**Kick-off: throwing hand for the pitching robot**

Our ball-testing service tours indoor sports halls with a humanoid that we build and repair ourselves. Clubs now want it to pitch real baseballs with backspin. We need a light three-finger robotic hand for it, two a year, for about €8,000 each in parts and shop time.

**The throw.** The ball is 74 mm across and weighs 145 g. It leaves at 35 km/h with at least 400 rpm of backspin. This loads the fingers behind it with 25 N in all. A stronger arm is planned, so those fingers must also bear 195 N without damage. Once told to let go, the hand must be out of the ball's way in 50 ms. Plan for 20,000 throws a year.

**Holding.** If motor power is cut, the hand keeps pressing a ball at rest with at least twice its weight.

**Wrist.** The forearm brings two bearings, 9 × 17 × 5 mm. Their seats face inward in two rings, 49 mm apart inside and 65 mm over the outside. All wiring leaves at the wrist through one connector.

**Supply.** 24 V and 60 W continuous; short peaks are allowed. Controller and fuse sit in the arm.

**Size and mass.** At most 800 g. In the baseball grip, through a whole throw and with its leads, the hand stays within 90 mm wide, 170 mm from front to back and 220 mm high.

**Use.** Halls are dry, at 10 to 35 °C. The crew changes the grip between sessions, never during a throw. They do this, and replace worn finger parts, on site with hand tools.

Processes and suppliers are open. Please show which loads you have worked out and which still need a test.

**Design reasoning**

**What the ball asks of each finger**

A thumb presses the ball against two fingers. At release the thumb must leave quickly, while the fingers first stay firm and then yield, so that the ball rolls off their tips and spins.

I place the ball's force 12 mm beyond the last finger joint. With the joints bent 30° each, its lever about the middle joint is 12 + 20.9 × cos 30° = 30 mm. Our throw puts 12.5 N on each finger, so 0.38 Nm. To yield 30° under that, the joint needs about 0.72 Nm/rad. The stronger arm puts 97.5 N on each finger, so 2.9 Nm.

**One motor, and where it fits**

A motor for each finger would allow any grip, but two more at 110 g each would break the 800 g limit. The grip only changes between sessions, so the fingers are set by hand and one motor drives the thumb. That also serves the price.

The motor is a flat brushless one, 24 V and 50 W, 43 mm across and 21.9 long. Beside the 70 mm palm it would make 92 mm, over the 90 allowed, so it sits behind. The palm is two 6 mm plates with 14 mm between them for the gears. The lock's magnet also hangs behind; between palm and knuckles it would use up nearly all of the height.

**Opening the thumb in time**

A worm gear would hold the ball by itself. At 20:1, though, the motor needs about 51 ms for 55° before any friction, and a spring could not drive it backwards. I take spur gears: 10 teeth on 42, a ratio of 4.2.

The thumb turns about an axis across the palm, at right angles to the motor's. Bevel gears would need shimming and special cutting. The thumb turns only 55°, so a rack with a stroke of 9 mm × 0.96 rad = 8.6 mm does it. The drive sector carries a segment that lifts the rack, and the rack's face teeth turn the thumb. An acetal shoe backs the rack opposite the segment, so that it cannot twist in its slot.

With 0.8 for losses, the motor gives the thumb 0.083 × 4.2 × 0.8 = 0.28 Nm continuously and 0.67 Nm at peak. A torsion spring closes the thumb with 0.16 Nm on the ball and 0.26 Nm wide open, which the motor can hold. Rotor and thumb come to about 2.9 × 10⁻⁴ kg m² at the thumb. With 0.47 Nm left over, the full stroke takes √(2 × 0.96 × 2.9 × 10⁻⁴ / 0.47) = 34 ms.

**Stopping what the motor throws**

If the controller fails, motor and spring close the thumb with about 1.0 J. Catching that at the thumb would send the rotor's energy through the whole gear train. A second sector, one mesh from the motor, therefore strikes polyurethane buffers at both ends. It also turns the angle sensor's magnet, one to one with the thumb. The pinion's front journal runs in a bush, which keeps most of such a blow off the motor's shaft.

**Fingers that yield and come back**

Each middle link carries a horn that bends a spring on the link before it. One steel strip of the right stiffness would be 0.545 mm thick. Rolled onto a 42 mm arc it would see 206,000 × 0.273 / 42 = 1,340 MPa, too much for 20,000 throws a year. Six loose leaves of 0.3 mm have the same stiffness and see 740 MPa on the arc; I estimate 790 at its end. They are C100S strip of 1,700 MPa, with dressed edges.

The leaves store about 0.1 J when the finger is straight. As it snaps back, the inner link's tongue strikes a steel plunger, which squeezes a shut-in polyurethane plug by at most 30 per cent.

**Keeping them firm until release**

Without a lock the fingers would yield during the wind-up. A cord from each middle link runs under a bronze sheave in the knuckle to a roller on a cross shaft. At 195 N each cord pulls 2.93 Nm / 6.25 mm = 470 N, and two cords on a 4.8 mm radius put 4.5 Nm on the shaft.

A magnet holding that directly on a 30.7 mm arm would need about 147 N, more than a 25 mm magnet of 140 N gives. So a ratchet tooth bears on a hinge's sloped nose, and the magnet only holds the hinge shut. I estimate 76 N in grease and 105 N with no friction, against about 110 N across the armature's chrome. When the magnet lets go, the cords throw the hinge open themselves. Springs then rewind the shaft and shut the hinge.

The cross shaft is 7 mm, of tempered 42CrMo4. The cords alone bend it to 345 N × 28.9 mm / 33.7 mm³ = 296 MPa; at 6 mm it would be 470.

**Joints set by hand**

Spread is held by disc springs under each base's screw. Knuckle and end joints are forks that an M3 screw draws shut. With the middle joint straight, the stronger arm puts 97.5 N × 57 mm = 5.6 Nm on a knuckle. I do not trust friction with that. A hardened 3 mm pin, 6.4 mm from the pivot, pegs the knuckle at 30° and takes 870 N in double shear, or 63 MPa. For other angles it is taken out.

**Making two a year**

No tooling pays at this volume, so the shapes suit standard cutters. Palm, links and thumb are milled from 7075, with inside corners of 1.6 mm or more in most pockets for a 3 mm cutter. The fingertips are turned and then slotted. Small pins and shafts are turned, the sectors and pinion hobbed, and the leaves and buffers cut by laser. Thumb and sectors are anodised, because their teeth run on steel. Bearings, bushes, magnet and nearly all screws are stock. The exceptions are the two knuckle pins with their threaded heads, one fork screw cut to 9 mm and the motor's shaft, cut to 17 mm with a flat ground on. In dry halls the train needs grease but no seals.

**Wiring**

Three phases on two contacts each, five Hall wires and four wires for the board make 15 of the wrist connector's 16 contacts. It faces down between the fork's legs. The board reads the thumb's angle and switches the magnet. Its supply stays on after a stop, until the arm is still, so that the fingers do not let go.

**Assembly and service**

Buffer, motor with pinion, board and sensor sector go on the rear frame, then the fork. The front plate brings the rack and the drive sector, held on its tooth by a pin through a timing hole. Lock, cross shaft, thumb and fingers follow. Then each cord's eye is pinned to its roller, the roller is turned until the cord is just taut, and it is clamped. The plugs and the motor lead's clip go on last. The rollers are set again after each change of grip. One screw frees a finger's leaves.

**Check against the brief**

- 35 km/h and 400 rpm: to be tested.
- Clear in 50 ms: 34 ms worked out; to be tested.
- 195 N: to be tested. The magnet has only 5 N to spare if the lock runs without friction. The end joints must hold 97.5 N × 12 mm = 1.2 Nm by clamping alone; the screw torque for that is still to be worked out. The knuckles must be pegged at 30°.
- Release at our own throw: to be tested. I estimate 7 N to open the hinge against 3 N left in the dead magnet.
- 20,000 throws a year: to be tested, leaves and cords first.
- Grip without motor power: 0.158 Nm at 54 mm gives 2.9 N against 2.8 asked. That is thin, so to be tested. It also leaves out drag: 1 mNm at the dead motor uses up the margin. The train's drag must be worked out, and the grip spring strengthened to cover it.
- Wrist: met, with rings 49 and 65 mm apart, seats of 17 × 5 and one connector.
- 24 V and 60 W: 24 V is met; 60 W is not shown, with nothing to spare. 2.3 A for the motor and 0.2 A for the board make 60 W, before the Hall sensors and the controller's own loss. The controller's continuous current must be limited to make room for them.
- 800 g: estimated at 620 to 700 g; to be weighed.
- Size: met, at about 81 wide, 146 deep and 192 high, against 90, 170 and 220.
- Dry halls: met, with open greased gears.
- 10 to 35 °C: not shown. The magnet's hold with a warm coil in a hall at 35 °C has to be calculated.
- Work on site: met for grip, leaves, cords and finger links; the cords' pressed pins need a small punch. Pinion and thumb buffers are bonded and need the workshop.
- €8,000: not costed; parts and shop time must be priced before release. One motor, hand-set fingers, stock parts and no tooling serve it.

One more weak spot: an unbraked closing blow puts about 350 N on the sensor's rear bearing, which I estimate at 1.6 times its static rating. This stays open: a bearing with a static rating above 350 N must take its place. Until then, that bearing must be inspected afterwards.

design.py (build123d, millimetres) builds the pieces and their assembly, and ends with product, the parts list, where each made piece names the folder of its shop programs. Its other words: bodies: what moves as one, the first standing still; joins: how the copies of a body hold; joints: a tree, each at 0 in the pose drawn; stops: copies that meet at the end of a range; couples: gears, screws, belts and cables; followers: pushed along until they touch; springs: their two ends; cables: drawn only; order: each copy with the way it comes from, and how far; show: about six seconds of the product at work; stands: false if it is held, hung or bolted down; mounted: what a wall, door or bench holds; bends: pressed aside as the other moves; part_of: the larger machine; limbs: a latch, tab or flap that bends as part of its piece; yearly: how many are made in a year; spec: the ratings, loads, sizes and flows of such a product; drives: what moves each axis; tools: tool points with their payload. Part 1 of 3:

FILE: design.py
"""Three-finger pitching hand: a geared thumb with a grip spring, and two spring fingers that wires and a magnet lock."""

from functools import cache
from math import acos, atan2, cos, degrees, hypot, pi, radians, sin, sqrt, tan

from build123d import *

# x runs across the palm towards the index finger, y from the palm face to the back; heights count from the wrist axis.

LEFT, RIGHT, FORWARD, BACK, DOWN, UP = (-1, 0, 0), (1, 0, 0), (0, -1, 0), (0, 1, 0), (0, 0, -1), (0, 0, 1)
BASE = (Align.CENTER, Align.CENTER, Align.MIN)
PITCH = {2: 0.4, 2.5: 0.45, 3: 0.5, 4: 0.7}
CLEAR = {2: 2.4, 2.5: 2.9, 3: 3.4, 4: 4.5}
CLOSE_FIT, HEAD_BORE = 2.7, 6  # for an M2.5 shank, and an M3 head
LEAD_IN, END_FLOAT, RUNNING_PLAY = 0.3, 0.1, 0.03
CORNER = 1.6  # inside corners left by a 3 mm cutter

# Palm
WIDTH, DEPTH, HEIGHT, WALL = 70, 26, 122.5, 6
HALF, INNER, REAR = WIDTH / 2, WIDTH / 2 - WALL, DEPTH - WALL
POST_X = HALF - WALL / 2
FLOOR, SEAM, BROW, VALLEY = 38, 92.5, 96.5, 91.5
RIBS = [(POST_X, 68.2), (-POST_X, 83.5)]
PALM_SCREWS = RIBS + [(x, FLOOR + WALL / 2) for x in (POST_X, -POST_X)]
FORK_SCREWS = [(x, WALL / 2) for x in (-12, 0, 12)]
FLOOR_SCREWS = [(x, 15.7) for x in (POST_X, -POST_X)]
KEY_HOLES = [(x, y, z + WALL / 2) for (x, y), (_, z) in zip(FLOOR_SCREWS, RIBS)]
FLOOR_FILLET, KEY_HOLE, KEY_SINK, WINDOW_R = 1.5, 4, 0.4, 2.1
SHORT_THREAD, LONG_THREAD, MOTOR_SINK = 4.8, 5.8, 1.7
FRONT_WINDOW = [(-INNER, 67), (-19.3, 67), (-12.7, 86.5), (-INNER, 86.5)]
REAR_WINDOW = [(22, 46), (28.5, 46), (28.5, 51), (26, 59), (23, 59)]
HINGE_WINDOW_X, HINGE_SILL = -18.5, 60
SWING_W, SWING_DEPTH = 18, 3.2

# Fork
WRIST_Y, RING_R, WRIST_BORE, WRIST_SEAT, WRIST_SEAT_DEPTH = -6, 12.5, 15, 17, 5
LEG, LEG_X, JOG, JOG_TOP, JOG_R, HEEL_R = 8, 20, 4.5, 25, 5.5, 6
RING_X = LEG_X + JOG

# Fingers
FINGER_PITCH, INDEX_X, POST_Z = 22, 20, 95
FINGER_X = (INDEX_X, INDEX_X - FINGER_PITCH)
KNUCKLE, PROXIMAL, MIDDLE, DISTAL = 12.8, 31.1, 20.9, 28
MCP_Y, BEND = -6.3, 30
FINGER_R, FORK_R, SLOT, TONGUE, PIP_TONGUE = 6.25, 5.5, 6.3, 6.25, 6.1
SLOT_DEPTH, MCP_SLOT_DEPTH, MCP_TONGUE_R, DIP_TONGUE_R, SCREW_FLAT = 6, 6.4, 6.1, 5.7, 5.9
PIP_SHOULDER, DIP_SHOULDER, STOP_FACE, PIP_HEEL = 7, 5.9, (1, 2.5), (5.1, 25)
PIP_STOP, PIP_LIP, PIP_NOSE_R, PIP_NOSE_AT = 3.3, (3.9, 5.45), 2.5, 3.75
PLUNGER_Y, PLUNGER_BORE, PLUNGER_L, PLUNGER_HEAD, PLUNGER_TOE, PLUNGER_NOTCH = 0.7, 6.2, 4.5, 1.3, -4.8, (2.2, -2.9)
PLUNGER_R, PLUNGER_STROKE = (PLUNGER_BORE - 0.05) / 2, SLOT_DEPTH - PIP_STOP - PLUNGER_HEAD
PAD_D, PAD_T, PAD_PRELOAD, PAD_ROOM, PLUNGER_GUIDE = 5, 5, 0.1, 6, 5
PAD_FLOOR = PIP_STOP + PLUNGER_HEAD + PLUNGER_L + PAD_T - PAD_PRELOAD
PIVOT_D, PIVOT_CLEAR, BUSH_D, BUSH_L, PIN_HEAD_D, PIN_HEAD_L, PIN_RECESS = 3, 3.2, 4.5, 3, 4.5, 2.5, (2.5, 0.6)
PEG_R, PEG_D, PEG_M, PEG_HEAD_L, PEG_TIP, PEG_POINT, PEG_SOCKET, PEG_TURNS = 6.4, 3, 4, 2.8, 5, 0.5, (2, 1.6), 12
PEG_THREAD, PEG_BACK = FINGER_R - SLOT / 2 + 2 * PITCH[PEG_M], -SLOT / 2 - PEG_HEAD_L
PEG_SEAT = (-TONGUE / 2, MCP_Y - PEG_R * sin(radians(BEND)), KNUCKLE + PEG_R * cos(radians(BEND)))
TOOTH_WAY_W, SLOT_SLOPE, SLOT_EDGE, TOOTH_FRONT, TOOTH_FLAT = 2.5, 10, -5.4, (7.15, 115), (-0.5, 1.5)
BASE_W, BASE_T, BASE_TOP, BASE_TIP, BOSS_R = 14, 10.5, 7, 16, 7
CHANNEL_W, CHANNEL_DEPTH, WASHER_SEAT, POCKET_RIM, STOP_R, STOP_SEAT = 10, 0.3, 8.2, 0.5, 10.5, 7.3
SPREAD = ((-5, 20), (-38, 5))  # index, middle
STOP_SLOT, STOP_SLOT_DEPTH = 3.2, 3.2
POST_D, POST_COLLAR, POST_PILOT, BASE_WASHER = 6, 0.6, 4, (2.7, 8, 0.8)
POST_NOSE, POST_NECK, POST_END, POST_THREAD, DISC_SPRINGS, SPRING_SEAT = 7.2, 4.15, 8.3, 6, (4.2, 8, 0.85), 8.2
SPRING_FLOOR = POST_END - DISC_SPRINGS[2]
SEAT_W, SEAT_L, SEAT_BACK = 11.5, 14, 12
SEAT_Z = PROXIMAL - PIP_SHOULDER - SEAT_L / 2
SEAT_SCREW, SEAT_THREAD, PACKER_BORE, PACKER_CLAMP, PACKER_END, PACKER_R = -4, 4.2, 4.8, -1, 6, 42
LEAF_W, LEAF_L, LEAF_Y, LEAF_CORNER = 6, 60, 6.8, 0.5
LEAF_T, LEAVES = 0.3, 6
PACKER_Y = LEAF_Y + LEAVES * LEAF_T
PACKER_W, PACKER_T, PACKER_SINK = SLOT - 0.1, SEAT_BACK - PACKER_Y, 2.6
PACKER_SCREW = (0, -SEAT_SCREW, PACKER_T)
HORN_R, HORN_Z, LEAF_PRELOAD, LEAF_SWING, LEAF_ROOT = 2.5, MIDDLE + 1, 0.5, 28, PACKER_END - 1
HORN_Y = (LEAF_Y + LEAF_PRELOAD - HORN_R + HORN_Z * sin(radians(BEND))) / cos(radians(BEND))
WIRE_D, GROOVE_W, GROOVE_Y, SLIT_W = 1, 2.5, -4.1, 2
SHEAVE_ROOT, SHEAVE_R, SHEAVE_W, SHEAVE_BORE, SHEAVE_GROOVE = 4, 4.8, SLIT_W - END_FLOAT, 5, 1.1
SPACER_D, SPACER_L, SPACER_EDGE = SHEAVE_BORE - 0.05, SLIT_W - RUNNING_PLAY, 0.15
SLIT_DEPTH, SLIT_FOOT, NOTCH_FOOT = 9.8, 7.8, 9.3
WIRE_Y, WIRE_WAY, WIRE_FLARE, EYE_Z, EYE_BORE, EYE_FLOOR, EYE_CONE, EYE_MOUTH = -3.9, 1.5, 1, 19, 3.5, 15.3, 140, -5.2
CORD_PIN, STRAND_D, EYE_L = (2, 6), 0.7, 3.6

# Thumb
THUMB_Y, THUMB_Z, THUMB_L, THUMB_ANGLE = -6.3, 52, 80.5, 23
THUMB_TRAVEL = 55
THUMB_X, THUMB_W, THUMB_H, THUMB_BEVEL, THUMB_EDGE = 5, 9, 12, 6, 0.6
HUB_R, HUB_L, BAND_X = 10, 9.25, 4.5
AXLE_D, FLANGE_X, FLANGE_T, FLANGE_PCD, AXLE_PILOT, AXLE_THREAD = 5, 14.5, 2.75, 8, 3, 5.3
BRACKET_X = FLANGE_X + FLANGE_T
BRACKET_T, BRACKET_R, FOOT_L, FOOT_T, FOOT_PITCH = 5.5, 6, 25, 2.5, 19.4
FOOT_SCREWS = [(BRACKET_X + BRACKET_T / 2, THUMB_Z + s * FOOT_PITCH / 2) for s in (1, -1)]
TIP_RELIEF = (FOOT_SCREWS[1][0], WALL, FOOT_SCREWS[1][1] - 0.7)
FLANGE_SCREWS = [(FLANGE_PCD / 2 * cos(radians(a)), FLANGE_PCD / 2 * sin(radians(a))) for a in (45, 135, 225, 315)]
GRIP_WIRE, GRIP_R, GRIP_PITCH, GRIP_COILS, GRIP_LEGS, GRIP_EXIT, GRIP_PRELOAD = 1.3, 7.8, 1.45, 4, (10, 12), 60, 50
GRIP_GROOVE, GRIP_GROOVE_DEPTH, GRIP_SLOT = (6.6, 8.9), 3.8, 2.2
GRIP_SWEEP = 360 * GRIP_COILS + 90 - THUMB_ANGLE - GRIP_EXIT
GRIP_X = THUMB_X + GRIP_GROOVE_DEPTH - GRIP_WIRE / 2 - 0.1 - GRIP_PITCH * GRIP_SWEEP / 360
HUB_POCKET_X, HUB_POCKET_DEPTH, HUB_POCKET_H, COIL_POCKET = 4, 4.1, 2 * GRIP_R + GRIP_WIRE, (0.6, 6.1)
MANDREL_L, MANDREL_WEB, MANDREL_BOSS, MANDREL_CUP = 3.5, 1, (6.4, 0.2), 6.2

# Gears: pinion, drive sector with its segment, rack, thumb; the sensor sector turns one to one with the thumb
MODULE, PRESSURE, BACKLASH = 1, 20, 0.06
PINION_TEETH, SECTOR_TEETH, THUMB_TEETH, SHIFT = 10, 42, 18, 0.35
RATIO = SECTOR_TEETH / PINION_TEETH
CENTRES = MODULE * (PINION_TEETH + SECTOR_TEETH) / 2
THUMB_PITCH_R, RACK_PITCH, SECTOR_STEP = MODULE * THUMB_TEETH / 2, pi * MODULE, 360 / SECTOR_TEETH
MOTOR_X, SENSOR_Z = 17.5, 54
MOTOR_Z = POST_Z - sqrt(CENTRES**2 - (INDEX_X - MOTOR_X) ** 2)
SENSOR_X = MOTOR_X - sqrt(CENTRES**2 - (MOTOR_Z - SENSOR_Z) ** 2)
DRIVE_MESH = degrees(atan2(MOTOR_Z - POST_Z, MOTOR_X - INDEX_X))
SENSOR_MESH = degrees(atan2(MOTOR_Z - SENSOR_Z, MOTOR_X - SENSOR_X))
DRIVE_COUNT, SENSOR_COUNT, SEGMENT_COUNT, THUMB_GAPS = 9, 10, 4, 14
DRIVE_FIRST, SEGMENT_FIRST = DRIVE_MESH - SECTOR_STEP, 188
SENSOR_FIRST = SENSOR_MESH - SECTOR_STEP - (DRIVE_MESH - SENSOR_MESH) % (360 / PINION_TEETH) / RATIO
GEAR_FRONT, GEAR_BACK, GEAR_FACE, SEGMENT_Y, GEAR_HUB_R, DRIVE_WEB_R, SENSOR_WEB_R = 7.2, 18.8, 4.8, 9.5, 7.5, 6, 7.4
HUB_RELIEF_R, GEAR_FLOAT, GEAR_PAD_D, COLLAR_D, TIMING_D, TIMING_AT = 6.1, 0.2, 8, 7.5, 2, (10.5, -62)
DOG_ANGLE, DOG_W, DOG_L = 60, 6, 18.8
BUFFER_T, BUFFER_REACH, BUFFER_L, BUFFER_Y, BUFFER_POST, BUFFER_GRIP = 6, (10, 19), 13, 13, (2.5, 4), 2.5
LOWER_BUFFER_X, LOWER_BUFFER_Y, BUFFER_SINK, BUFFER_ROOM, SECTOR_WAY = (1.3, 10.7), 6.6, 4, 0.5, ((0.8, 17), 7.2)
PINION_Y, PINION_L, PINION_HUB_D, PINION_HUB_L, PINION_LEAD_IN = 7, 12, 8, 4.5, 0.8
PINION_JOURNAL, PINION_NECK, PINION_FLOOR = PIVOT_D - 0.04, 4.6, 8.5
SENSOR_SHAFT_D, SENSOR_JOURNAL, SENSOR_MAGNET, SENSOR_SCREW_Y, SHAFT_FLAT = 8, 6, (4, 2), 15.5, 0.5
RACK_X, RACK_STEM, RACK_LIP, RACK_FLANGE, RACK_FACE, RACK_PLAY = 10.65, 5.2, 1.1, 1.05, 3.45, 0.05
RACK_END, RACK_LAND, RACK_COUNT, RACK_RIB, RACK_BACK, RACK_OVERRUN = 43.2, 1.4, 5, 76.5, 13.5, 2.2
RACK_LINE = THUMB_Y + THUMB_PITCH_R
RACK_ROOT = RACK_LINE + 1.25 * MODULE
SLOT_STEM, SLOT_WIDE, SLOT_FACE, SLOT_HIGH = RACK_STEM / 2 + RACK_PLAY, RACK_STEM / 2 + RACK_LIP + RACK_PLAY, RACK_ROOT - RACK_PLAY, RACK_FLANGE + 2 * RACK_PLAY
SLOT_MOUTH, TOOTH_WAY = RACK_END + 5, RACK_LINE - MODULE - 0.3
RACK_SIDE_LINE = INDEX_X - THUMB_PITCH_R
RACK_SIDE_HEAD = POST_Z - THUMB_PITCH_R * radians(SEGMENT_FIRST - 180)
RACK_TOP = RACK_SIDE_HEAD + RACK_PITCH / 2 + 0.45
SHOE_R, SHOE_H, SHOE_BORE, SHOE_Y = 5, 7, POST_D - 0.05, WALL + POST_COLLAR
SHOE_REACH, SHOE_T = RACK_X - RACK_STEM / 2 - RUNNING_PLAY - FINGER_X[1], RACK_BACK - SHOE_Y
THUMB_FIRST = degrees((RACK_END + RACK_LAND + 2 * RACK_PITCH - THUMB_Z) / THUMB_PITCH_R) + THUMB_ANGLE - 140

# Flanged miniature bearings: bore, outside, width, flange, its thickness
MF105, MF106 = (5, 10, 4, 11.6, 0.8), (6, 10, 3, 11.2, 0.6)
BEARING_SEAT, FLANGE_RECESS = 9.99, (12, MF105[4])  # 10 N7

# Motor: maxon EC 45 flat, pilot 16, three M3 on a 22 circle, shaft 4
MOTOR_D, MOTOR_L, MOTOR_FLANGE, MOTOR_BOARD, MOTOR_DRUM = 43, 21.9, 4, 1.6, 7.3
MOTOR_PILOT, MOTOR_PILOT_L, MOTOR_PCD, MOTOR_SHAFT, MOTOR_SHAFT_L, SHAFT_HOLE, PINION_WAY = 16, 2, 22, 4, 17, BUSH_D, 13.5
PINION_BORE = MOTOR_SHAFT + 0.03
PILOT_DEPTH = MOTOR_PILOT_L + 0.5
MOTOR_HOLES = [(MOTOR_PCD / 2 * cos(radians(a)), MOTOR_PCD / 2 * sin(radians(a))) for a in (30, 150, 270)]
MOTOR_SCREWS = [(MOTOR_X + x, MOTOR_Z + z) for x, z in MOTOR_HOLES]
TAB_W, TAB_H, TAB_BLEND, HEADER, HEADER_Z = 26, 40, 2, (18, 12.8, 9.6), 32.9

# Cross shaft
SHAFT_Y, SHAFT_Z, SHAFT_L, JOURNAL_D = DEPTH / 2, HEIGHT - DEPTH / 2, 68, 6
SHAFT_D, SHAFT_PLAY = 7, 0.02
LUG_R, LUG_NOTCH, LUG_BUSH, LUG_SINK, LUG_GRIP, LUG_LIP = 12.5, 3, (JOURNAL_D, 8, 5), 5.2, 8, (3, 1.4)
LUG_BEVEL = 1
LUG_SCREWS = [(x, y) for x in (POST_X, -POST_X) for y in (WALL / 2, DEPTH - WALL / 2)]
DOWEL_D, DOWEL_BORE, DOWEL_L, DOWEL_SEAT, DOWEL_SOCKET, DEEP_THREAD = 4, 3, 5, 1.8, 3.5, 8.8
ROLLER_D, ROLLER_FROM, ROLLER_TO, ROLLER_GROOVES, ROLLER_GROOVE_W, ROLLER_ROOT, RIB_Y, RIB_TOP = 11, -6.5, 8.5, (-0.6, 3), 2, 4.3, (-3.5, 2.7), 7.9
ROLLER_SLIT, ROLLER_SCREWS, ROLLER_SCREW_Z, ROLLER_SINK = 0.8, (-4.3, 6.2), 5.5, 4.7
ANCHOR, ANCHOR_R, ANCHOR_EARS = (-4.6, 4.7), 2, (-3, 1.95)
WIRE_R, ARCH_Z, ARCH_D = ROLLER_ROOT + WIRE_D / 2, ROLLER_ROOT + ROLLER_GROOVE_W / 2, ROLLER_GROOVE_W + 0.1
RATCHET_X, RATCHET_W, RATCHET_R, RATCHET_FLANGE, RATCHET_TEETH = -27.5, 7.5, 10.5, 1.2, 8
RATCHET_ROOT, TOOTH_POINT, TOOTH_LEAN, TOOTH_R = 8, 11, 2, 0.6
RATCHET_HUB_D, RATCHET_HUB_L, CROSS_PIN = 13, 6, (2.5, 12)
CROSS_PIN_X = RATCHET_X + RATCHET_W + RATCHET_HUB_L / 2
REWIND_WIRE, REWIND_R, REWIND_PITCH, REWIND_COILS, REWIND_HOOK, REWIND_LEG, REWIND_PRELOAD = 0.8, 7.9, 0.9, 4, 15, 16, 150
DRUM_TRAVEL, HOOK_HOLE = 33, (1, 3)
REST_PIN, REST_HOLE, REST_DRILL, REST_R, REST_ARC, REST_GROOVE = (2.5, 8), (2.48, 5), (2.4, 5.6), 6.3, 40, (2.6, 3)
REST_ANGLE = 90 + REST_ARC / 2

# Lock: hinge, armature and holding magnet
LOCK_X, PIVOT_Y, PIVOT_Z, HINGE_T, HINGE_PIN, LOCK_TRAVEL = -22.5, 9.5, 96, 6, (3, 12), 8.5
MAGNET_Y, MAGNET_D, MAGNET_H, MAGNET_PCD, SHELF_T, ARMATURE_T = 40.2, 25, 20, 15, 3, 2.9
SHELF_Z = SEAM - SHELF_T
POLE_Z = SHELF_Z - MAGNET_H
MAGNET_HOLES = [(MAGNET_PCD / 2 * cos(radians(a)), MAGNET_PCD / 2 * sin(radians(a))) for a in (90, 210, 330)]
EAR_T, EAR_R, EAR_GAP, EAR_BORE, GAP_END, SHELF_SCREW, SHELF_FIT = 3.1, 3, HINGE_T + 0.2, 2.98, 22.5, (-12.8, DEPTH - WALL / 2), 3.1
SHELF_HOLES = [(x - LOCK_X, y - MAGNET_Y) for x, y in (SHELF_SCREW, LUG_SCREWS[3])]
NOSE, NOSE_R, RAMP, HINGE_HUB_R, LEG_LEAN, THROAT_Y, KNEE_Y, HEEL_Y = (19, 102.7), 0.5, 25, 2.7, 20, 18.5, 23.5, 25
HINGE_BORE = HINGE_PIN[0] + 0.05
CARRIER_T, CARRIER_END, ROCKER, ARMATURE_GAP, CUSHION, CUSHION_SEAT = 2.5, 3.5, (2.6, 0.6), 0.3, (3, 1), (5.2, 0.5)
POLE_GAP, SLEEVE_D, SLEEVE_BORE, SLEEVE_FLANGE, SLEEVE_HOLE = 0.03, 3, 2.1, (5.5, 0.6), 3.3
ARMATURE_Z, SLEEVE_L = POLE_Z - POLE_GAP - ARMATURE_T, ARMATURE_GAP + CARRIER_T + ROCKER[1]
CARRIER_Z = ARMATURE_Z - ARMATURE_GAP
SOLE_Z = CARRIER_Z - CARRIER_T
RETURN_Z, RETURN_D, RETURN_WIRE, RETURN_SEAT, RETURN_SINK, RETURN_FLOOR, RETURN_FREE, RETURN_COILS = 90, 4, 0.4, 4.3, 1.5, 17, 17.5, 10
RETURN_L = RETURN_FLOOR - WALL + RETURN_SINK

# Board, about the sensor axis, and the wrist connector
BOARD_FROM, BOARD_TO, BOARD_LOW, BOARD_HIGH, BOARD_T, BOARD_GAP = -30.5, 4.2, -6.3, 6.3, 1.6, 0.8
BOARD_HOLES = [(-27.5, -3), (-8, -3)]
BOARD_SCREWS = [(SENSOR_X + x, SENSOR_Z + z) for x, z in BOARD_HOLES]
HARNESS_SOCKET, MAGNET_SOCKET = (-18, -3), (-26.3, 3)
SOCKETS, SOCKET_T, SOCKET_H, SOCKET_WALL, PLUG_H = [(HARNESS_SOCKET, 6), (MAGNET_SOCKET, 4)], 2.9, 4.3, 0.5, 5  # JST SH, four and two ways
CLIP_SCREW, LEAD_X, LEAD_D = (-2.5, 85), -7.5, 3.4
WRIST_PLUG, WRIST_PLUG_Y, WRIST_PLUG_SCREWS, WRIST_PLUG_EAR, WRIST_MOUTH, WRIST_KEY = (18, 8, 5.5), 19, (-12, 12), 2, (16, 4.4, 4), (3, 0.9)


def polar(r, angle):
    return r * cos(radians(angle)), r * sin(radians(angle))


def across(y):
    """The plane of the palm at depth y, drawn in x and z; its normal points forward."""
    return Plane.XZ.offset(-y)


def beside(x):
    """The side plane at x, drawn in y and z."""
    return Plane.YZ.offset(x)


def at_depth(points, y):
    return [(x, y, z) for x, z in points]


def at_height(points, z):
    return [(x, y, z) for x, y in points]


def span(u0, u1, v0, v1, radius=0, mode=Mode.ADD):
    """A rectangle between its edges, in the open sketch."""
    with Locations(((u0 + u1) / 2, (v0 + v1) / 2)):
        if radius:
            RectangleRounded(abs(u1 - u0), abs(v1 - v0), radius, mode=mode)
        else:
            Rectangle(abs(u1 - u0), abs(v1 - v0), mode=mode)


def round_off(sketch, corners, radius):
    fillet([sketch.vertices().sort_by_distance((*corner, 0))[0] for corner in corners], radius)


def holes(points, way, d, depth, lead_in=0):
    with Locations(*[Plane(p, z_dir=way) for p in points]):
        Cylinder(d / 2, depth, align=BASE, mode=Mode.SUBTRACT)
        if lead_in:
            Cone(d / 2 + lead_in, d / 2 - 0.1, lead_in + 0.1, align=BASE, mode=Mode.SUBTRACT)


def tapped(points, way, m, depth):
    """Thread to depth, and the tap drill two pitches further."""
    holes(points, way, m, depth)
    holes(points, way, m - PITCH[m], depth + 2 * PITCH[m])


def turned(profile, axis):
    """Revolves (radius, place) points about X, Y or Z."""
    points = [{"X": (s, r), "Y": (r, s), "Z": (r, s)}[axis] for r, s in profile]
    with BuildSketch(Plane.XZ if axis == "Z" else Plane.XY) as section:
        with BuildLine():
            Polyline(points, close=True)
        make_face()
    revolve(section.sketch, getattr(Axis, axis))


def gear_radii(teeth, shift=0):
    """Root and tip."""
    return MODULE * (teeth / 2 - 1.25 + shift), MODULE * (teeth / 2 + 1 + shift)


def tooth_gap(teeth, shift=0, milled=False):
    """One involute gap on the x axis. A milled gap has a round root for a 1 mm cutter."""
    root, tip = gear_radii(teeth, shift)
    angle = radians(PRESSURE)
    base = MODULE * teeth / 2 * cos(angle)
    at_base = (pi / 2 - 2 * shift * tan(angle) + BACKLASH / MODULE) / teeth - tan(angle) + angle
    rolls = [acos(base / (tip + 0.3)) * k / 5 for k in range(6)]
    flank = [polar(base / cos(a), degrees(at_base + tan(a) - a)) for a in rolls]
    x, y = flank[0]
    foot = (root - 0.05 + y, y) if milled else polar(root, degrees(at_base))
    with BuildSketch(mode=Mode.PRIVATE) as gap:
        with BuildLine():
            Spline(flank)
            Line(foot, flank[0])
            mirror(about=Plane.XZ)
            ThreePointArc(foot, (root - 0.05 * milled, 0), (foot[0], -foot[1]))
            ThreePointArc(flank[-1], (tip + 0.3, 0), (flank[-1][0], -flank[-1][1]))
        make_face()
    return gap.sketch


def rack_gap():
    """One gap of a rack whose pitch line is the y axis and whose teeth point to +x."""
    half, slope = (RACK_PITCH / 2 + BACKLASH) / 2, tan(radians(PRESSURE))
    deep, high = 1.25 * MODULE, 1.1 * MODULE
    with BuildSketch(mode=Mode.PRIVATE) as gap:
        Polygon((-deep, slope * deep - half), (high, -slope * high - half), (high, slope * high + half), (-deep, half - slope * deep), align=None)
    return gap.sketch


def sector_edges(first, count, web):
    """The angles that a sector's two straight edges face: they leave the hub and run out in the gaps beside its end teeth."""
    to_root = degrees(acos(web / gear_radii(SECTOR_TEETH, -SHIFT)[0]))
    return first - SECTOR_STEP / 2 - to_root, first + SECTOR_STEP * (count - 0.5) + to_root


def sector_blank(first, count, web):
    (low, high), tip = sector_edges(first, count, web), gear_radii(SECTOR_TEETH, -SHIFT)[1]
    to_tip = degrees(acos(web / tip))
    corners = polar(tip, low + to_tip), polar(tip, high - to_tip)
    with BuildSketch(mode=Mode.PRIVATE) as blank:
        with BuildLine():
            ThreePointArc(corners[0], polar(tip, (low + high) / 2), corners[1])
            Polyline(corners[1], polar(web, high), polar(web, low), corners[0])
        make_face()
        Circle(GEAR_HUB_R)
    return blank.sketch


def sector(first, count, web):
    with BuildSketch(mode=Mode.PRIVATE) as toothed:
        add(sector_blank(first, count, web))
        with PolarLocations(0, count + 1, first - SECTOR_STEP / 2, SECTOR_STEP * (count + 1)):
            add(tooth_gap(SECTOR_TEETH, -SHIFT), mode=Mode.SUBTRACT)
    return toothed.sketch


# ---------------------------------------------------------------- frame


def on_dog(y):
    """The plane at depth y, drawn from the sensor axis along the dog and towards its buffer; its normal points forward."""
    x, z = polar(1, DOG_ANGLE)
    return Plane((SENSOR_X, y, SENSOR_Z), x_dir=(x, 0, z), z_dir=FORWARD)


def open_edge(x):
    """The height of the sensor sector's lower edge with the thumb wide open."""
    across_x, across_z = polar(1, sector_edges(SENSOR_FIRST, SENSOR_COUNT, SENSOR_WEB_R)[0] - THUMB_TRAVEL)
    return SENSOR_Z + (SENSOR_WEB_R - (x - SENSOR_X) * across_x) / across_z


BUFFER_BACK, BUFFER_SEAT = DOG_W / 2 + BUFFER_L, (BUFFER_REACH[0] - END_FLOAT, BUFFER_REACH[1] + END_FLOAT)
BUFFER_POCKET = (LOWER_BUFFER_X[0] - BUFFER_ROOM, LOWER_BUFFER_X[1] + BUFFER_ROOM, LOWER_BUFFER_Y - BUFFER_ROOM, LOWER_BUFFER_Y + BUFFER_T + BUFFER_ROOM)
TIMING_HOLE = polar(*TIMING_AT)
GEAR_PAD_Y = GEAR_BACK + MF106[4] + GEAR_FLOAT
DOWEL_SEATS = [(*LUG_SCREWS[1], SEAM), (*LUG_SCREWS[3], SHELF_Z)]


def make_fork():
    flange = FLOOR - WALL
    with BuildPart() as fork:
        with BuildSketch(across(DEPTH)) as front:
            with BuildLine():
                jog = [(LEG_X, flange), (LEG_X, JOG_TOP), (RING_X, JOG_TOP - JOG), (RING_X, -RING_R - 1)]
                Polyline((0, flange), *jog, *[(x + LEG, z) for x, z in reversed(jog)], (HALF, flange), (HALF, FLOOR), (0, FLOOR), close=True)
            make_face()
            round_off(front, [(x + dx, z) for x, z in jog[1:3] for dx in (0, LEG)], JOG_R)
            round_off(front, [(LEG_X, flange), (LEG_X + LEG, flange)], CORNER)
            mirror(about=Plane.YZ)
        extrude(amount=DEPTH - WRIST_Y + RING_R + 1)
        with BuildSketch(Plane.YZ) as side:
            toe = (WRIST_Y + RING_R * sqrt(0.5), -RING_R * sqrt(0.5))
            heel = (DEPTH, toe[1] + DEPTH - toe[0])
            with BuildLine():
                Polyline(toe, heel, (DEPTH, FLOOR), (0, FLOOR), (0, RING_R - WRIST_Y))
                RadiusArc((0, RING_R - WRIST_Y), (WRIST_Y, RING_R), -WRIST_Y)
                ThreePointArc((WRIST_Y, RING_R), (WRIST_Y - RING_R, 0), toe)
            make_face()
            round_off(side, [heel], HEEL_R)
        extrude(amount=WIDTH, both=True, mode=Mode.INTERSECT)
        # Seats for the forearm's 689 bearings, 9 x 17 x 5
        holes([(-HALF, WRIST_Y, 0)], RIGHT, WRIST_BORE, WIDTH)
        holes([(RING_X, WRIST_Y, 0)], RIGHT, WRIST_SEAT, WRIST_SEAT_DEPTH, LEAD_IN)
        holes([(-RING_X, WRIST_Y, 0)], LEFT, WRIST_SEAT, WRIST_SEAT_DEPTH, LEAD_IN)
        holes(at_height(FORK_SCREWS, FLOOR), DOWN, CLEAR[3], WALL)
        holes(at_height(FLOOR_SCREWS, FLOOR), DOWN, 3, WALL)
        holes([(x, WRIST_PLUG_Y, FLOOR) for x in WRIST_PLUG_SCREWS], DOWN, 2, WALL)
        # Seat of the thumb's lower buffer, with room for it to bulge
        with BuildSketch(Plane.XY.offset(FLOOR)):
            span(*BUFFER_POCKET, CORNER)
        extrude(amount=-BUFFER_SINK, mode=Mode.SUBTRACT)
    return fork.part


def make_front_plate():
    with BuildPart() as plate:
        with BuildSketch(across(0)) as outline:
            span(-HALF, HALF, FLOOR, SEAM)
            span(-INNER, INNER, FLOOR, BROW)
            with Locations(*[(x, POST_Z) for x in FINGER_X]):
                Circle(BOSS_R)
            dip = FINGER_X[1] + BOSS_R, FINGER_X[0] - BOSS_R
            with Locations((sum(dip) / 2, POST_Z)):
                SlotCenterPoint((0, 4), (0, VALLEY - POST_Z + (dip[1] - dip[0]) / 2), dip[1] - dip[0] + 0.2, mode=Mode.SUBTRACT)
            round_off(outline, [(FINGER_X[0] + BOSS_R, BROW), (FINGER_X[1] - BOSS_R, BROW)], CORNER)
        extrude(amount=-WALL)
        with BuildSketch(across(0)) as window:
            Polygon(*FRONT_WINDOW, align=None)
            fillet(window.vertices(), WINDOW_R)
        extrude(amount=-WALL, mode=Mode.SUBTRACT)
        # Room for the thumb's hub and spring, and the seat of its bracket
        with BuildSketch(across(0)):
            span(HUB_POCKET_X, BRACKET_X + 1, THUMB_Z - HUB_POCKET_H / 2, THUMB_Z + HUB_POCKET_H / 2, CORNER)
            span(COIL_POCKET[0], BRACKET_X, THUMB_Z - COIL_POCKET[1], THUMB_Z + HUB_POCKET_H / 2, CORNER)
        extrude(amount=-HUB_POCKET_DEPTH, mode=Mode.SUBTRACT)
        with BuildSketch(across(0)):
            with Locations((FOOT_SCREWS[0][0], THUMB_Z)):
                RectangleRounded(BRACKET_T + 0.1, FOOT_L + 0.1, CORNER)
        extrude(amount=-FOOT_T, mode=Mode.SUBTRACT)
        # Arc slots that end the fingers' spread
        with BuildSketch(across(0)):
            for x, (low, high) in zip(FINGER_X, SPREAD):
                with BuildLine(mode=Mode.PRIVATE) as way:
                    CenterArc((x, POST_Z), STOP_R, 270 - high, high - low)
                SlotArc(way.edge(), STOP_SLOT)
        extrude(amount=-STOP_SLOT_DEPTH, mode=Mode.SUBTRACT)
        # T-slot of the rack, with a way for its teeth, and room for the stroke of the buffers
        with BuildSketch(across(WALL)):
            span(RACK_X - SLOT_STEM, RACK_X + SLOT_STEM, RACK_END + 2, HEIGHT)
            span(RACK_X - SLOT_WIDE, RACK_X + SLOT_WIDE, RACK_END - RACK_OVERRUN, SLOT_MOUTH, CORNER)
        extrude(amount=WALL - SLOT_FACE, mode=Mode.SUBTRACT)
        with BuildSketch(across(SLOT_FACE)):
            span(RACK_X - SLOT_WIDE, RACK_X + SLOT_WIDE, RACK_END + 3, HEIGHT)
        extrude(amount=-SLOT_HIGH, mode=Mode.SUBTRACT)
        with BuildSketch(across(WALL)):
            span(RACK_X + SLOT_STEM - RACK_FACE - 0.25, RACK_X + SLOT_STEM, RACK_END - RACK_OVERRUN, HEIGHT, CORNER)
        extrude(amount=WALL - TOOTH_WAY, mode=Mode.SUBTRACT)
        holes([(x, WALL, POST_Z) for x in FINGER_X], FORWARD, POST_D, WALL, LEAD_IN)
        holes([(SENSOR_X, WALL, SENSOR_Z)], FORWARD, BEARING_SEAT, MF106[2], LEAD_IN)
        holes([(LOCK_X, WALL, RETURN_Z)], FORWARD, RETURN_SEAT, RETURN_SINK, 2 * LEAD_IN)
        # Under the index finger, a pin goes through here and holds the drive sector on its tooth while the palm is closed
        holes([(INDEX_X + TIMING_HOLE[0], 0, POST_Z + TIMING_HOLE[1])], BACK, TIMING_D, WALL)
        holes([(MOTOR_X, WALL, MOTOR_Z)], FORWARD, SHAFT_HOLE, WALL, LEAD_IN)
        holes(at_depth(PALM_SCREWS, 0), BACK, CLEAR[3], WALL)
        holes(at_depth(FOOT_SCREWS, 0), BACK, 2.5, WALL)
        tapped(at_height(FORK_SCREWS, FLOOR), UP, 3, LONG_THREAD)
        tapped(at_height(LUG_SCREWS[::2], SEAM), DOWN, 2.5, SHORT_THREAD)
    return plate.part


def make_rear_frame():
    with BuildPart() as frame:
        with BuildSketch(across(DEPTH)):
            span(-HALF - 3, HALF + 3, FLOOR - 3, HEIGHT)
        extrude(amount=WALL)
        with BuildSketch(across(REAR)):
            span(-HALF - 3, HALF + 3, FLOOR - 3, FLOOR + WALL)
            for x, z in RIBS:
                with Locations((x * (HALF + 1) / POST_X, z)):
                    RectangleRounded(2 * WALL + 2, WALL, 1)
        extrude(amount=REAR - WALL)
        # A post that backs the thumb's upper buffer
        with BuildSketch(on_dog(REAR)):
            span(BUFFER_REACH[0] - BUFFER_POST[0], BUFFER_REACH[1] + BUFFER_POST[0], BUFFER_BACK - BUFFER_GRIP, BUFFER_BACK + BUFFER_POST[1], 1)
        extrude(amount=REAR - BUFFER_Y)
        roots = frame.edges().filter_by_position(Axis.Y, REAR - 0.01, REAR + 0.01)
        fillet([e for e in roots if abs(e.center().X) < HALF + 2 and FLOOR < e.center().Z < SEAM], FLOOR_FILLET)
        with BuildSketch(across(DEPTH)) as outline:
            shelf_end = LOCK_X + MAGNET_D / 2 + 2
            span(-HALF, HALF, FLOOR, SHELF_Z)
            span(shelf_end, HALF, FLOOR, SEAM)
            for x in FINGER_X:
                span(x - WALL, x + WALL, SHELF_Z, POST_Z + WALL, WALL - 0.5)
            feet = [v for v in outline.vertices() if abs(v.Y - SEAM) < 0.01 and FINGER_X[1] < v.X < HALF - 1]
            fillet(feet, CORNER)
            round_off(outline, [(shelf_end, SHELF_Z)], CORNER)
        extrude(amount=DEPTH, mode=Mode.INTERSECT)
        # The lock drops in through the open window; the small one lightens the plate
        with BuildSketch(across(DEPTH)) as windows:
            Polygon(*REAR_WINDOW, align=None)
            fillet(windows.vertices(), CORNER)
            span(-INNER + FLOOR_FILLET, HINGE_WINDOW_X, HINGE_SILL, HEIGHT, WINDOW_R)
        extrude(amount=WALL + 1, mode=Mode.SUBTRACT)
        # Room for the armature's swing
        with BuildSketch(across(DEPTH)):
            span(LOCK_X - SWING_W / 2, LOCK_X + SWING_W / 2, HINGE_SILL + 1, POLE_Z + 1.5, WINDOW_R)
        extrude(amount=SWING_DEPTH, mode=Mode.SUBTRACT)
        # Seat of the upper buffer, and a way for the lower one and the sector that strikes it
        with BuildSketch(on_dog(REAR)):
            span(*BUFFER_SEAT, 0, BUFFER_BACK, CORNER)
        extrude(amount=REAR - BUFFER_Y, mode=Mode.SUBTRACT)
        with BuildSketch(across(WALL)):
            span(*SECTOR_WAY[0], FLOOR, FLOOR + WALL)
        extrude(amount=-SECTOR_WAY[1], mode=Mode.SUBTRACT)
        # A pad for the inner ring of the drive sector's bearing, which leaves it end float
        with BuildSketch(across(REAR)):
            with Locations((INDEX_X, POST_Z)):
                Circle(GEAR_PAD_D / 2)
        extrude(amount=REAR - GEAR_PAD_Y)
        holes([(MOTOR_X, DEPTH, MOTOR_Z)], FORWARD, PINION_WAY, WALL)
        holes([(MOTOR_X, DEPTH, MOTOR_Z)], FORWARD, MOTOR_PILOT, PILOT_DEPTH, LEAD_IN)
        holes(at_depth(MOTOR_SCREWS, REAR), BACK, CLEAR[3], WALL, MOTOR_SINK)
        holes([(x, y, POST_Z) for x, y in zip(FINGER_X, (GEAR_PAD_Y, REAR))], BACK, POST_D, 2 * WALL, LEAD_IN)
        holes([(SENSOR_X, REAR, SENSOR_Z)], BACK, BEARING_SEAT, WALL, LEAD_IN)
        holes(at_depth(BOARD_SCREWS + [CLIP_SCREW], DEPTH), FORWARD, 2, WALL)
        tapped(at_depth(PALM_SCREWS, WALL), BACK, 3, SHORT_THREAD)
        holes([TIP_RELIEF], BACK, KEY_HOLE, 1)  # for the tip of a bracket screw
        holes(at_height(FLOOR_SCREWS, FLOOR), UP, CLEAR[3], WALL)
        holes(KEY_HOLES, DOWN, KEY_HOLE, WALL, KEY_SINK)
        tapped([(*LUG_SCREWS[1], SEAM)], DOWN, 2.5, DEEP_THREAD)
        tapped([(*LUG_SCREWS[3], SHELF_Z)], DOWN, 2.5, LONG_THREAD)
        holes(DOWEL_SEATS, DOWN, DOWEL_D, DOWEL_SEAT)
        tapped([(*SHELF_SCREW, SHELF_Z)], DOWN, 3, LONG_THREAD)
    return frame.part


def make_lug():
    """About the cross shaft, with its inner side at x = 0."""
    foot = SEAM - SHAFT_Z
    with BuildPart() as lug:
        with BuildSketch(Plane.YZ) as side:
            span(-DEPTH / 2, DEPTH / 2, foot, DEPTH / 2)
            fillet(side.vertices().group_by(Axis.Y)[-1], LUG_R)
            span(WALL - DEPTH / 2, DEPTH / 2 - WALL, foot - 5, foot + LUG_NOTCH, WINDOW_R, Mode.SUBTRACT)
        extrude(amount=WALL)
        # The notch's inner edge is bevelled for the drive sector's overrun
        with BuildSketch(Plane.YZ):
            span(WALL - DEPTH / 2 - LUG_BEVEL, DEPTH / 2 - WALL + LUG_BEVEL, foot - 5, foot + LUG_NOTCH + LUG_BEVEL, WINDOW_R + LUG_BEVEL)
        extrude(amount=1.5 * LUG_BEVEL, taper=45, mode=Mode.SUBTRACT)
        holes([(0, 0, 0)], RIGHT, LUG_BUSH[1], WALL, LEAD_IN)
        holes([(WALL, 0, 0)], LEFT, LUG_BUSH[1], WALL, LEAD_IN)
        # The ratchet's pin runs in this groove, and rests at its end
        with BuildSketch(Plane.YZ):
            with BuildLine(mode=Mode.PRIVATE) as way:
                CenterArc((0, 0), REST_R, REST_ANGLE - REST_ARC, REST_ARC)
            SlotArc(way.edge(), REST_GROOVE[0])
        extrude(amount=REST_GROOVE[1], mode=Mode.SUBTRACT)
        screws = [(WALL / 2, y - SHAFT_Y) for _, y in LUG_SCREWS[:2]]
        holes(at_height(screws, foot), UP, CLOSE_FIT, LUG_GRIP)
        holes(at_height(screws, foot), UP, DOWEL_D, DOWEL_SOCKET)
        holes(at_height(screws, foot + LUG_GRIP), UP, LUG_SINK, DEPTH)
        # The counterbores' feather edges are cut back to a land
        with BuildSketch(Plane.XY.offset(LUG_LIP[1])):
            for x, y in screws:
                span(x - LUG_LIP[0] / 2, x + LUG_LIP[0] / 2, y, 2 * y)
        extrude(amount=DEPTH, mode=Mode.SUBTRACT)
    return lug.part


# ---------------------------------------------------------------- fingers

POST_TAIL_R = (POST_D - RUNNING_PLAY) / 2
POST_PROFILE = [
    (0, -POST_END), (POST_NECK / 2 - 0.1, -POST_END), (POST_NECK / 2, 0.1 - POST_END), (POST_NECK / 2, -POST_NOSE),
    (POST_D / 2 - 0.32, -POST_NOSE), (POST_D / 2 - 0.02, LEAD_IN - POST_NOSE), (POST_D / 2 - 0.02, 0.3),
    (POST_D / 2 + 0.012, 0.6), (POST_D / 2 + 0.012, WALL), (COLLAR_D / 2, WALL), (COLLAR_D / 2, WALL + POST_COLLAR), (POST_D / 2, WALL + POST_COLLAR),
    (POST_D / 2, GEAR_PAD_Y), (POST_TAIL_R, REAR), (POST_TAIL_R, REAR + POST_PILOT - 0.8), (POST_TAIL_R - 0.8, REAR + POST_PILOT), (0, REAR + POST_PILOT),
]


def make_finger_post():
    # Pressed into the front plate: the finger turns on its nose, and its tail dowels the rear frame.
    # The base screw clamps its washer hard on the neck, so the neck's length sets the disc springs' 420 N and no spreading turns the screw
    with BuildPart() as post:
        turned(POST_PROFILE, "Y")
        tapped([(0, POST_PROFILE[0][1], 0)], BACK, 2.5, POST_THREAD)
    return post.part


def slot_floor(y):
    """A point of the floor of the two channels in the knuckle's slot, which rise towards the back."""
    return y, MCP_SLOT_DEPTH + (y - SLOT_EDGE) * tan(radians(SLOT_SLOPE))

def make_finger_base():
    with BuildPart() as base:
        with BuildSketch(across(0)) as outline:
            shoulder = BASE_W / 2 - BASE_TIP
            Polygon((0, -BASE_TIP), (BASE_W / 2, shoulder), (BASE_W / 2, BASE_TOP), (-BASE_W / 2, BASE_TOP), (-BASE_W / 2, shoulder), align=None)
            fillet(outline.vertices().filter_by_position(Axis.Y, shoulder - 1, 0), 1)
        extrude(amount=BASE_T)
        with BuildSketch(across(-BASE_T)):
            span(-CHANNEL_W / 2, CHANNEL_W / 2, -BASE_TIP, BASE_TOP)
        extrude(amount=-CHANNEL_DEPTH, mode=Mode.SUBTRACT)
        with BuildSketch(across(-BASE_T)):
            RectangleRounded(CHANNEL_W - 2 * POCKET_RIM, CHANNEL_W - 2 * POCKET_RIM, WINDOW_R - POCKET_RIM)
        extrude(amount=WASHER_SEAT - BASE_T, mode=Mode.SUBTRACT)
        with BuildSketch(Plane((0, CHANNEL_DEPTH - BASE_T, 0), x_dir=RIGHT, z_dir=BACK)):
            RectangleRounded(CHANNEL_W, CHANNEL_W, WINDOW_R)
        extrude(amount=2 * POCKET_RIM, taper=45, mode=Mode.SUBTRACT)
        # A tooth on the tongue stands behind the knuckle screw, and its flat top stops the finger straight
        with BuildSketch(Plane.YZ):
            span(MCP_Y - MCP_TONGUE_R, MCP_Y + MCP_TONGUE_R, BASE_TOP, KNUCKLE)
            with Locations((MCP_Y, KNUCKLE)):
                Circle(MCP_TONGUE_R)
                Polygon((0, 0), (MCP_TONGUE_R, 0), slot_floor(TOOTH_FLAT[1]), slot_floor(TOOTH_FLAT[0]), polar(*TOOTH_FRONT), align=None)
        extrude(amount=TONGUE / 2, both=True)
        # The sheave's slit; in front it is only a notch for the wire
        for y, foot in ((0, SLIT_FOOT), (-SLIT_DEPTH, NOTCH_FOOT)):
            with BuildSketch(across(y)):
                SlotCenterPoint((0, 2 * KNUCKLE), (0, foot), SLIT_W)
            extrude(amount=SLIT_DEPTH, mode=Mode.SUBTRACT)
        holes([PEG_SEAT], RIGHT, PEG_D, TONGUE)
        holes([(-BASE_W / 2, MCP_Y, KNUCKLE)], RIGHT, PIVOT_CLEAR, BASE_W)
        holes([(0, 0, 0)], FORWARD, POST_D, BASE_T, LEAD_IN)
        holes([(0, -SPRING_FLOOR, 0)], FORWARD, SPRING_SEAT, WASHER_SEAT - SPRING_FLOOR)
        holes([(0, 0, -STOP_R)], FORWARD, 3, BASE_T)
        holes([(0, -STOP_SEAT, -STOP_R)], FORWARD, HEAD_BORE, BASE_T)
    return base.part


SHEAVE_PROFILE = [(0, -SHEAVE_W / 2), (SHEAVE_R, -SHEAVE_W / 2), (SHEAVE_R, SHEAVE_W / 2), (0, SHEAVE_W / 2)]


def wire_groove(x, root, width):
    """A round-bottomed groove about the x axis."""
    with BuildSketch(Plane.XY) as section:
        SlotCenterPoint((x, root + width), (x, root + width / 2), width)
    revolve(section.sketch, Axis.X, mode=Mode.SUBTRACT)


def make_sheave():
    # Leads the wire under the knuckle on eight diameters; it turns on a spacer that also takes the clamp's force
    with BuildPart() as sheave:
        turned(SHEAVE_PROFILE, "X")
        wire_groove(0, SHEAVE_ROOT, SHEAVE_GROOVE)
        holes([(-SHEAVE_W / 2, 0, 0)], RIGHT, SHEAVE_BORE, SHEAVE_W)
    return sheave.part


SPACER_END = [(SPACER_D / 2, SPACER_L / 2 - SPACER_EDGE), (SPACER_D / 2 - SPACER_EDGE, SPACER_L / 2), (0, SPACER_L / 2)]
SPACER_PROFILE = [*[(r, -s) for r, s in reversed(SPACER_END)], *SPACER_END]


def make_sheave_spacer():
    # 0.05 under the sheave's bore; it slides into the slit, and leaves the sheave 0.07 of end float when the knuckle is clamped
    with BuildPart() as spacer:
        turned(SPACER_PROFILE, "X")
        holes([(-SPACER_L / 2, 0, 0)], RIGHT, PIVOT_CLEAR, SPACER_L)
    return spacer.part


PEG_SHANK_R = (PEG_D - RUNNING_PLAY) / 2
PEG_PROFILE = [
    (0, PEG_BACK), (PEG_M / 2 - LEAD_IN, PEG_BACK), (PEG_M / 2, PEG_BACK + LEAD_IN), (PEG_M / 2, -SLOT / 2 - PEG_POINT), (PEG_SHANK_R, -SLOT / 2),
    (PEG_SHANK_R, PEG_TIP - PEG_POINT), (PEG_SHANK_R - PEG_POINT, PEG_TIP), (0, PEG_TIP),
]


def make_knuckle_screw():
    # A hardened and ground pin with a threaded head. It lies in both cheeks and in the tongue's notch, and is tightened on its tip.
    # With no help from the clamp, a human pitch asks 870 N of it, in double shear: 110 MPa on the aluminium
    with BuildPart() as screw:
        turned(PEG_PROFILE, "X")
        with BuildSketch(beside(PEG_BACK)):
            RegularPolygon(PEG_SOCKET[0] / 2, 6, major_radius=False)
        extrude(amount=PEG_SOCKET[1], mode=Mode.SUBTRACT)
    return screw.part


def forked(slot_depth):
    """Rounds the open rod's near end about the joint at the origin, and slots it."""
    with BuildSketch(Plane.YZ) as end:
        span(-2 * FINGER_R, 2 * FINGER_R, -2 * FINGER_R, 0)
        Circle(FORK_R, mode=Mode.SUBTRACT)
    extrude(end.sketch, amount=2 * FINGER_R, both=True, mode=Mode.SUBTRACT)
    with Locations((0, 0, -FINGER_R)):
        Box(SLOT, 3 * FINGER_R, FINGER_R + slot_depth, align=BASE, mode=Mode.SUBTRACT)


def clamp_holes():
    """A fork that an M3 screw draws shut: a flat and a clear hole in one cheek, the thread in the other."""
    with Locations((SCREW_FLAT, 0, 0)):
        Cylinder(HEAD_BORE / 2, 1, rotation=(0, 90, 0), align=BASE, mode=Mode.SUBTRACT)
    holes([(0, 0, 0)], RIGHT, PIVOT_CLEAR, FINGER_R)
    holes([(0, 0, 0)], LEFT, 3, FINGER_R)


def flats(z, width):
    """Leaves a tongue of this width beyond z."""
    with Locations(*[(s * (width / 2 + 3), 0, z) for s in (1, -1)]):
        Box(6, 3 * FINGER_R, 4 * FINGER_R, align=BASE, mode=Mode.SUBTRACT)


def make_proximal_link():
    with BuildPart() as link:
        with BuildSketch(Plane.XY.offset(-FINGER_R)):
            Circle(FINGER_R)
        extrude(amount=PROXIMAL + 3 * FINGER_R)
        forked(MCP_SLOT_DEPTH)
        # Two channels in the slot's floor clear the tooth of the base's tongue
        with BuildSketch(beside(-SLOT / 2), beside(SLOT / 2 - TOOTH_WAY_W)):
            Polygon((0, 0), slot_floor(2 * FINGER_R), slot_floor(-2 * FINGER_R), align=None)
        extrude(amount=TOOTH_WAY_W, mode=Mode.SUBTRACT)
        flats(PROXIMAL - PIP_SHOULDER, PIP_TONGUE)
        # The straight finger's lip lands on the tongue's end, and the bent finger's plunger on its round nose
        with BuildSketch(Plane(origin=(0, 0, PROXIMAL), x_dir=BACK, z_dir=RIGHT)) as waste:
            with Locations(Rot(0, 0, 0), Rot(0, 0, BEND)):
                span(-2 * FINGER_R, 2 * FINGER_R, PIP_STOP, 3 * FINGER_R)
            with Locations((PIP_HEEL[0], PIP_STOP)):
                Polygon((0, 0), polar(FINGER_R, PIP_HEEL[1] - 90), (FINGER_R, 0), align=None)
            round_off(waste, [polar(PIP_STOP, 90 + BEND / 2)], PIP_STOP)
            with BuildSketch(mode=Mode.PRIVATE) as nose:
                Polygon((0, 0), polar(2 * PIP_NOSE_R, 90), polar(2 * PIP_NOSE_R, 180 - BEND), align=None)
                Circle(PIP_NOSE_R, mode=Mode.SUBTRACT)
            add(Rot(0, 0, BEND) * Pos(-PIP_NOSE_AT, PIP_STOP - PIP_NOSE_R) * nose.sketch)
        extrude(amount=FINGER_R, both=True, mode=Mode.SUBTRACT)
        with BuildSketch(Plane.XY.offset(SEAT_Z)):
            span(-SEAT_W / 2, SEAT_W / 2, 0, SEAT_BACK)
            span(-SLOT / 2, SLOT / 2, LEAF_Y, SEAT_BACK, mode=Mode.SUBTRACT)
        extrude(amount=SEAT_L / 2, both=True)
        with BuildSketch():
            span(-GROOVE_W / 2, GROOVE_W / 2, -FINGER_R - 1, GROOVE_Y)
        extrude(amount=PROXIMAL + FINGER_R, mode=Mode.SUBTRACT)
        clamp_holes()
        holes([(PIP_TONGUE / 2, 0, PROXIMAL)], LEFT, BUSH_D, PIP_TONGUE, LEAD_IN)
        # The knuckle screw's thread is in one cheek, and its pin ends blind in the other
        tapped([(-FINGER_R, 0, PEG_R)], RIGHT, PEG_M, PEG_THREAD)
        holes([(0, 0, PEG_R)], RIGHT, PEG_D, PEG_TIP)
        tapped([(0, LEAF_Y, SEAT_Z + SEAT_SCREW)], FORWARD, 2.5, SEAT_THREAD)
    return link.part


def make_middle_link():
    with BuildPart() as link:
        with BuildSketch(Plane.XY.offset(-FINGER_R)):
            Circle(FINGER_R)
        extrude(amount=MIDDLE + 3 * FINGER_R)
        forked(PIP_STOP)
        # The slot's floor is sunk for the plunger; the lip that is left is the straight stop
        with BuildSketch(Plane.XY.offset(PIP_STOP)):
            span(-SLOT / 2, SLOT / 2, -2 * FINGER_R, PIP_LIP[0], CORNER)
            span(-SLOT, SLOT, PIP_LIP[1], 2 * FINGER_R)
        extrude(amount=SLOT_DEPTH - PIP_STOP, mode=Mode.SUBTRACT)
        flats(MIDDLE - DIP_SHOULDER, TONGUE)
        with BuildSketch(Plane.YZ):
            with Locations((0, MIDDLE)):
                span(-7, 7, 0, 15)
                Circle(DIP_TONGUE_R, mode=Mode.SUBTRACT)
                Polygon((0, 0), (7, 0), (7, 2), (STOP_FACE[1], SLOT_DEPTH), (STOP_FACE[0], SLOT_DEPTH), (-1, DIP_TONGUE_R - 0.3), align=None, mode=Mode.SUBTRACT)
                span(-7, EYE_MOUTH, 0, 15)
        extrude(amount=FINGER_R, both=True, mode=Mode.SUBTRACT)
        # The horn bends the leaves as the finger straightens
        with BuildSketch(Plane.YZ):
            span(0, HORN_Y, HORN_Z - HORN_R, HORN_Z + HORN_R)
            with Locations((HORN_Y, HORN_Z)):
                Circle(HORN_R)
        extrude(amount=TONGUE / 2, both=True)
        holes([(-FINGER_R, 0, 0)], RIGHT, PIVOT_D, 2 * FINGER_R)
        holes([(-FINGER_R, 0, MIDDLE)], RIGHT, PIVOT_CLEAR, 2 * FINGER_R)
        # The wire's eye lies round a cross pin in the tongue, under the end link's cheeks; the wire leaves by a bell mouth
        holes([(0, WIRE_Y, SLOT_DEPTH)], UP, WIRE_WAY, MIDDLE)
        fillet(link.edges().sort_by_distance((0, WIRE_Y, SLOT_DEPTH))[0], WIRE_FLARE)
        holes([(0, WIRE_Y, EYE_FLOOR)], UP, EYE_BORE, MIDDLE)
        with Locations(Plane((0, WIRE_Y, EYE_FLOOR), z_dir=DOWN)):
            Cone(EYE_BORE / 2, 0, EYE_BORE / 2 / tan(radians(EYE_CONE / 2)), align=BASE, mode=Mode.SUBTRACT)
        holes([(-FINGER_R, WIRE_Y, EYE_Z)], RIGHT, CORD_PIN[0], 2 * FINGER_R)
        # The plunger's guide, and the buffer's room behind it
        holes([(0, PLUNGER_Y, SLOT_DEPTH)], UP, PLUNGER_BORE, PLUNGER_GUIDE)
        holes([(0, PLUNGER_Y, SLOT_DEPTH)], UP, PAD_ROOM, PAD_FLOOR - SLOT_DEPTH)
    return link.part


PLUNGER_END = PLUNGER_HEAD + PLUNGER_L
PLUNGER_PISTON = [(PLUNGER_R, PLUNGER_HEAD), (PLUNGER_R, PLUNGER_END - LEAD_IN), (PLUNGER_R - LEAD_IN, PLUNGER_END), (0, PLUNGER_END)]


def make_finger_plunger():
    # The tongue's nose strikes its toe, and it squeezes the buffer evenly. The slot keeps it from turning, and after 1.4 its head lands on metal
    with BuildPart() as plunger:
        with BuildSketch():
            Circle(PLUNGER_R)
            span(-PLUNGER_R, PLUNGER_R, PLUNGER_TOE - PLUNGER_Y, 0)
            with Locations((0, -PLUNGER_Y)):
                span(-PLUNGER_NOTCH[0] / 2, PLUNGER_NOTCH[0] / 2, -2 * FINGER_R, PLUNGER_NOTCH[1], 1.05, Mode.SUBTRACT)
        extrude(amount=PLUNGER_HEAD)
        turned([(0, PLUNGER_HEAD), *PLUNGER_PISTON], "Z")
    return plunger.part


def make_finger_buffer():
    # Shut in behind the plunger, it catches the finger that snaps back within 25 per cent of squeeze, and can't be squeezed past 30
    with BuildPart() as buffer:
        Cylinder(PAD_D / 2, PAD_T, align=BASE)
    return buffer.part


def make_distal_link():
    with BuildPart() as link:
        with BuildSketch(Plane.XZ):
            span(0, FINGER_R, -FINGER_R, DISTAL - FINGER_R)
            with Locations((0, DISTAL - FINGER_R)):
                Circle(FINGER_R)
            split(bisect_by=Plane.YZ)
        revolve(axis=Axis.Z)
        forked(SLOT_DEPTH)
        clamp_holes()
    return link.part


CLIP_X, CLIP_GROOVE, PIN_R = -FINGER_R - 0.05, (2.3, 0.65), PIVOT_D / 2 - 0.02
PIP_PIN_PROFILE = [
    (0, CLIP_X - 1.7), (PIN_R - LEAD_IN, CLIP_X - 1.7), (PIN_R, CLIP_X - 1.7 + LEAD_IN), (PIN_R, CLIP_X - CLIP_GROOVE[1]), (CLIP_GROOVE[0] / 2, CLIP_X - CLIP_GROOVE[1]),
    (CLIP_GROOVE[0] / 2, CLIP_X), (PIN_R, CLIP_X), (PIN_R, FINGER_R), (PIN_HEAD_D / 2, FINGER_R), (PIN_HEAD_D / 2, FINGER_R + PIN_HEAD_L - 0.4),
    (PIN_HEAD_D / 2 - 0.4, FINGER_R + PIN_HEAD_L), (0, FINGER_R + PIN_HEAD_L),
]


def make_pip_pin():
    """Shank 2.96 for the 3 mm bushes, grooved for a DIN 6799 clip of 2.3."""
    with BuildPart() as pin:
        turned(PIP_PIN_PROFILE, "X")
        holes([(FINGER_R + PIN_HEAD_L, 0, 0)], LEFT, *PIN_RECESS)
    return pin.part


def make_leaf():
    # Hardened and tempered spring strip, rolled along the leaf; the leaves of a pack are clamped at the foot and slide on each other
    with BuildPart() as leaf:
        with BuildSketch():
            span(-LEAF_W / 2, LEAF_W / 2, -SEAT_L / 2, LEAF_L - SEAT_L / 2, LEAF_CORNER)
            with Locations((0, SEAT_SCREW)):
                Circle(CLOSE_FIT / 2, mode=Mode.SUBTRACT)
        extrude(amount=LEAF_T)
    return leaf.part


def make_packer():
    # Clamps the foot of the pack; beyond it the leaves roll onto an arc, which limits their strain
    root = (-PACKER_CLAMP, 0)
    tip = (-PACKER_END, PACKER_R - sqrt(PACKER_R**2 - (PACKER_END - PACKER_CLAMP) ** 2))
    with BuildPart() as packer:
        with BuildSketch(Plane.YZ):
            with BuildLine():
                TangentArc(root, tip, tangent=(-1, 0))
                Polyline(tip, (-PACKER_END, PACKER_T), (SEAT_L / 2, PACKER_T), (SEAT_L / 2, 0), root)
            make_face()
        extrude(amount=PACKER_W / 2, both=True)
        holes([PACKER_SCREW], DOWN, CLOSE_FIT, PACKER_T)
        holes([PACKER_SCREW], DOWN, PACKER_BORE, PACKER_SINK)
    return packer.part
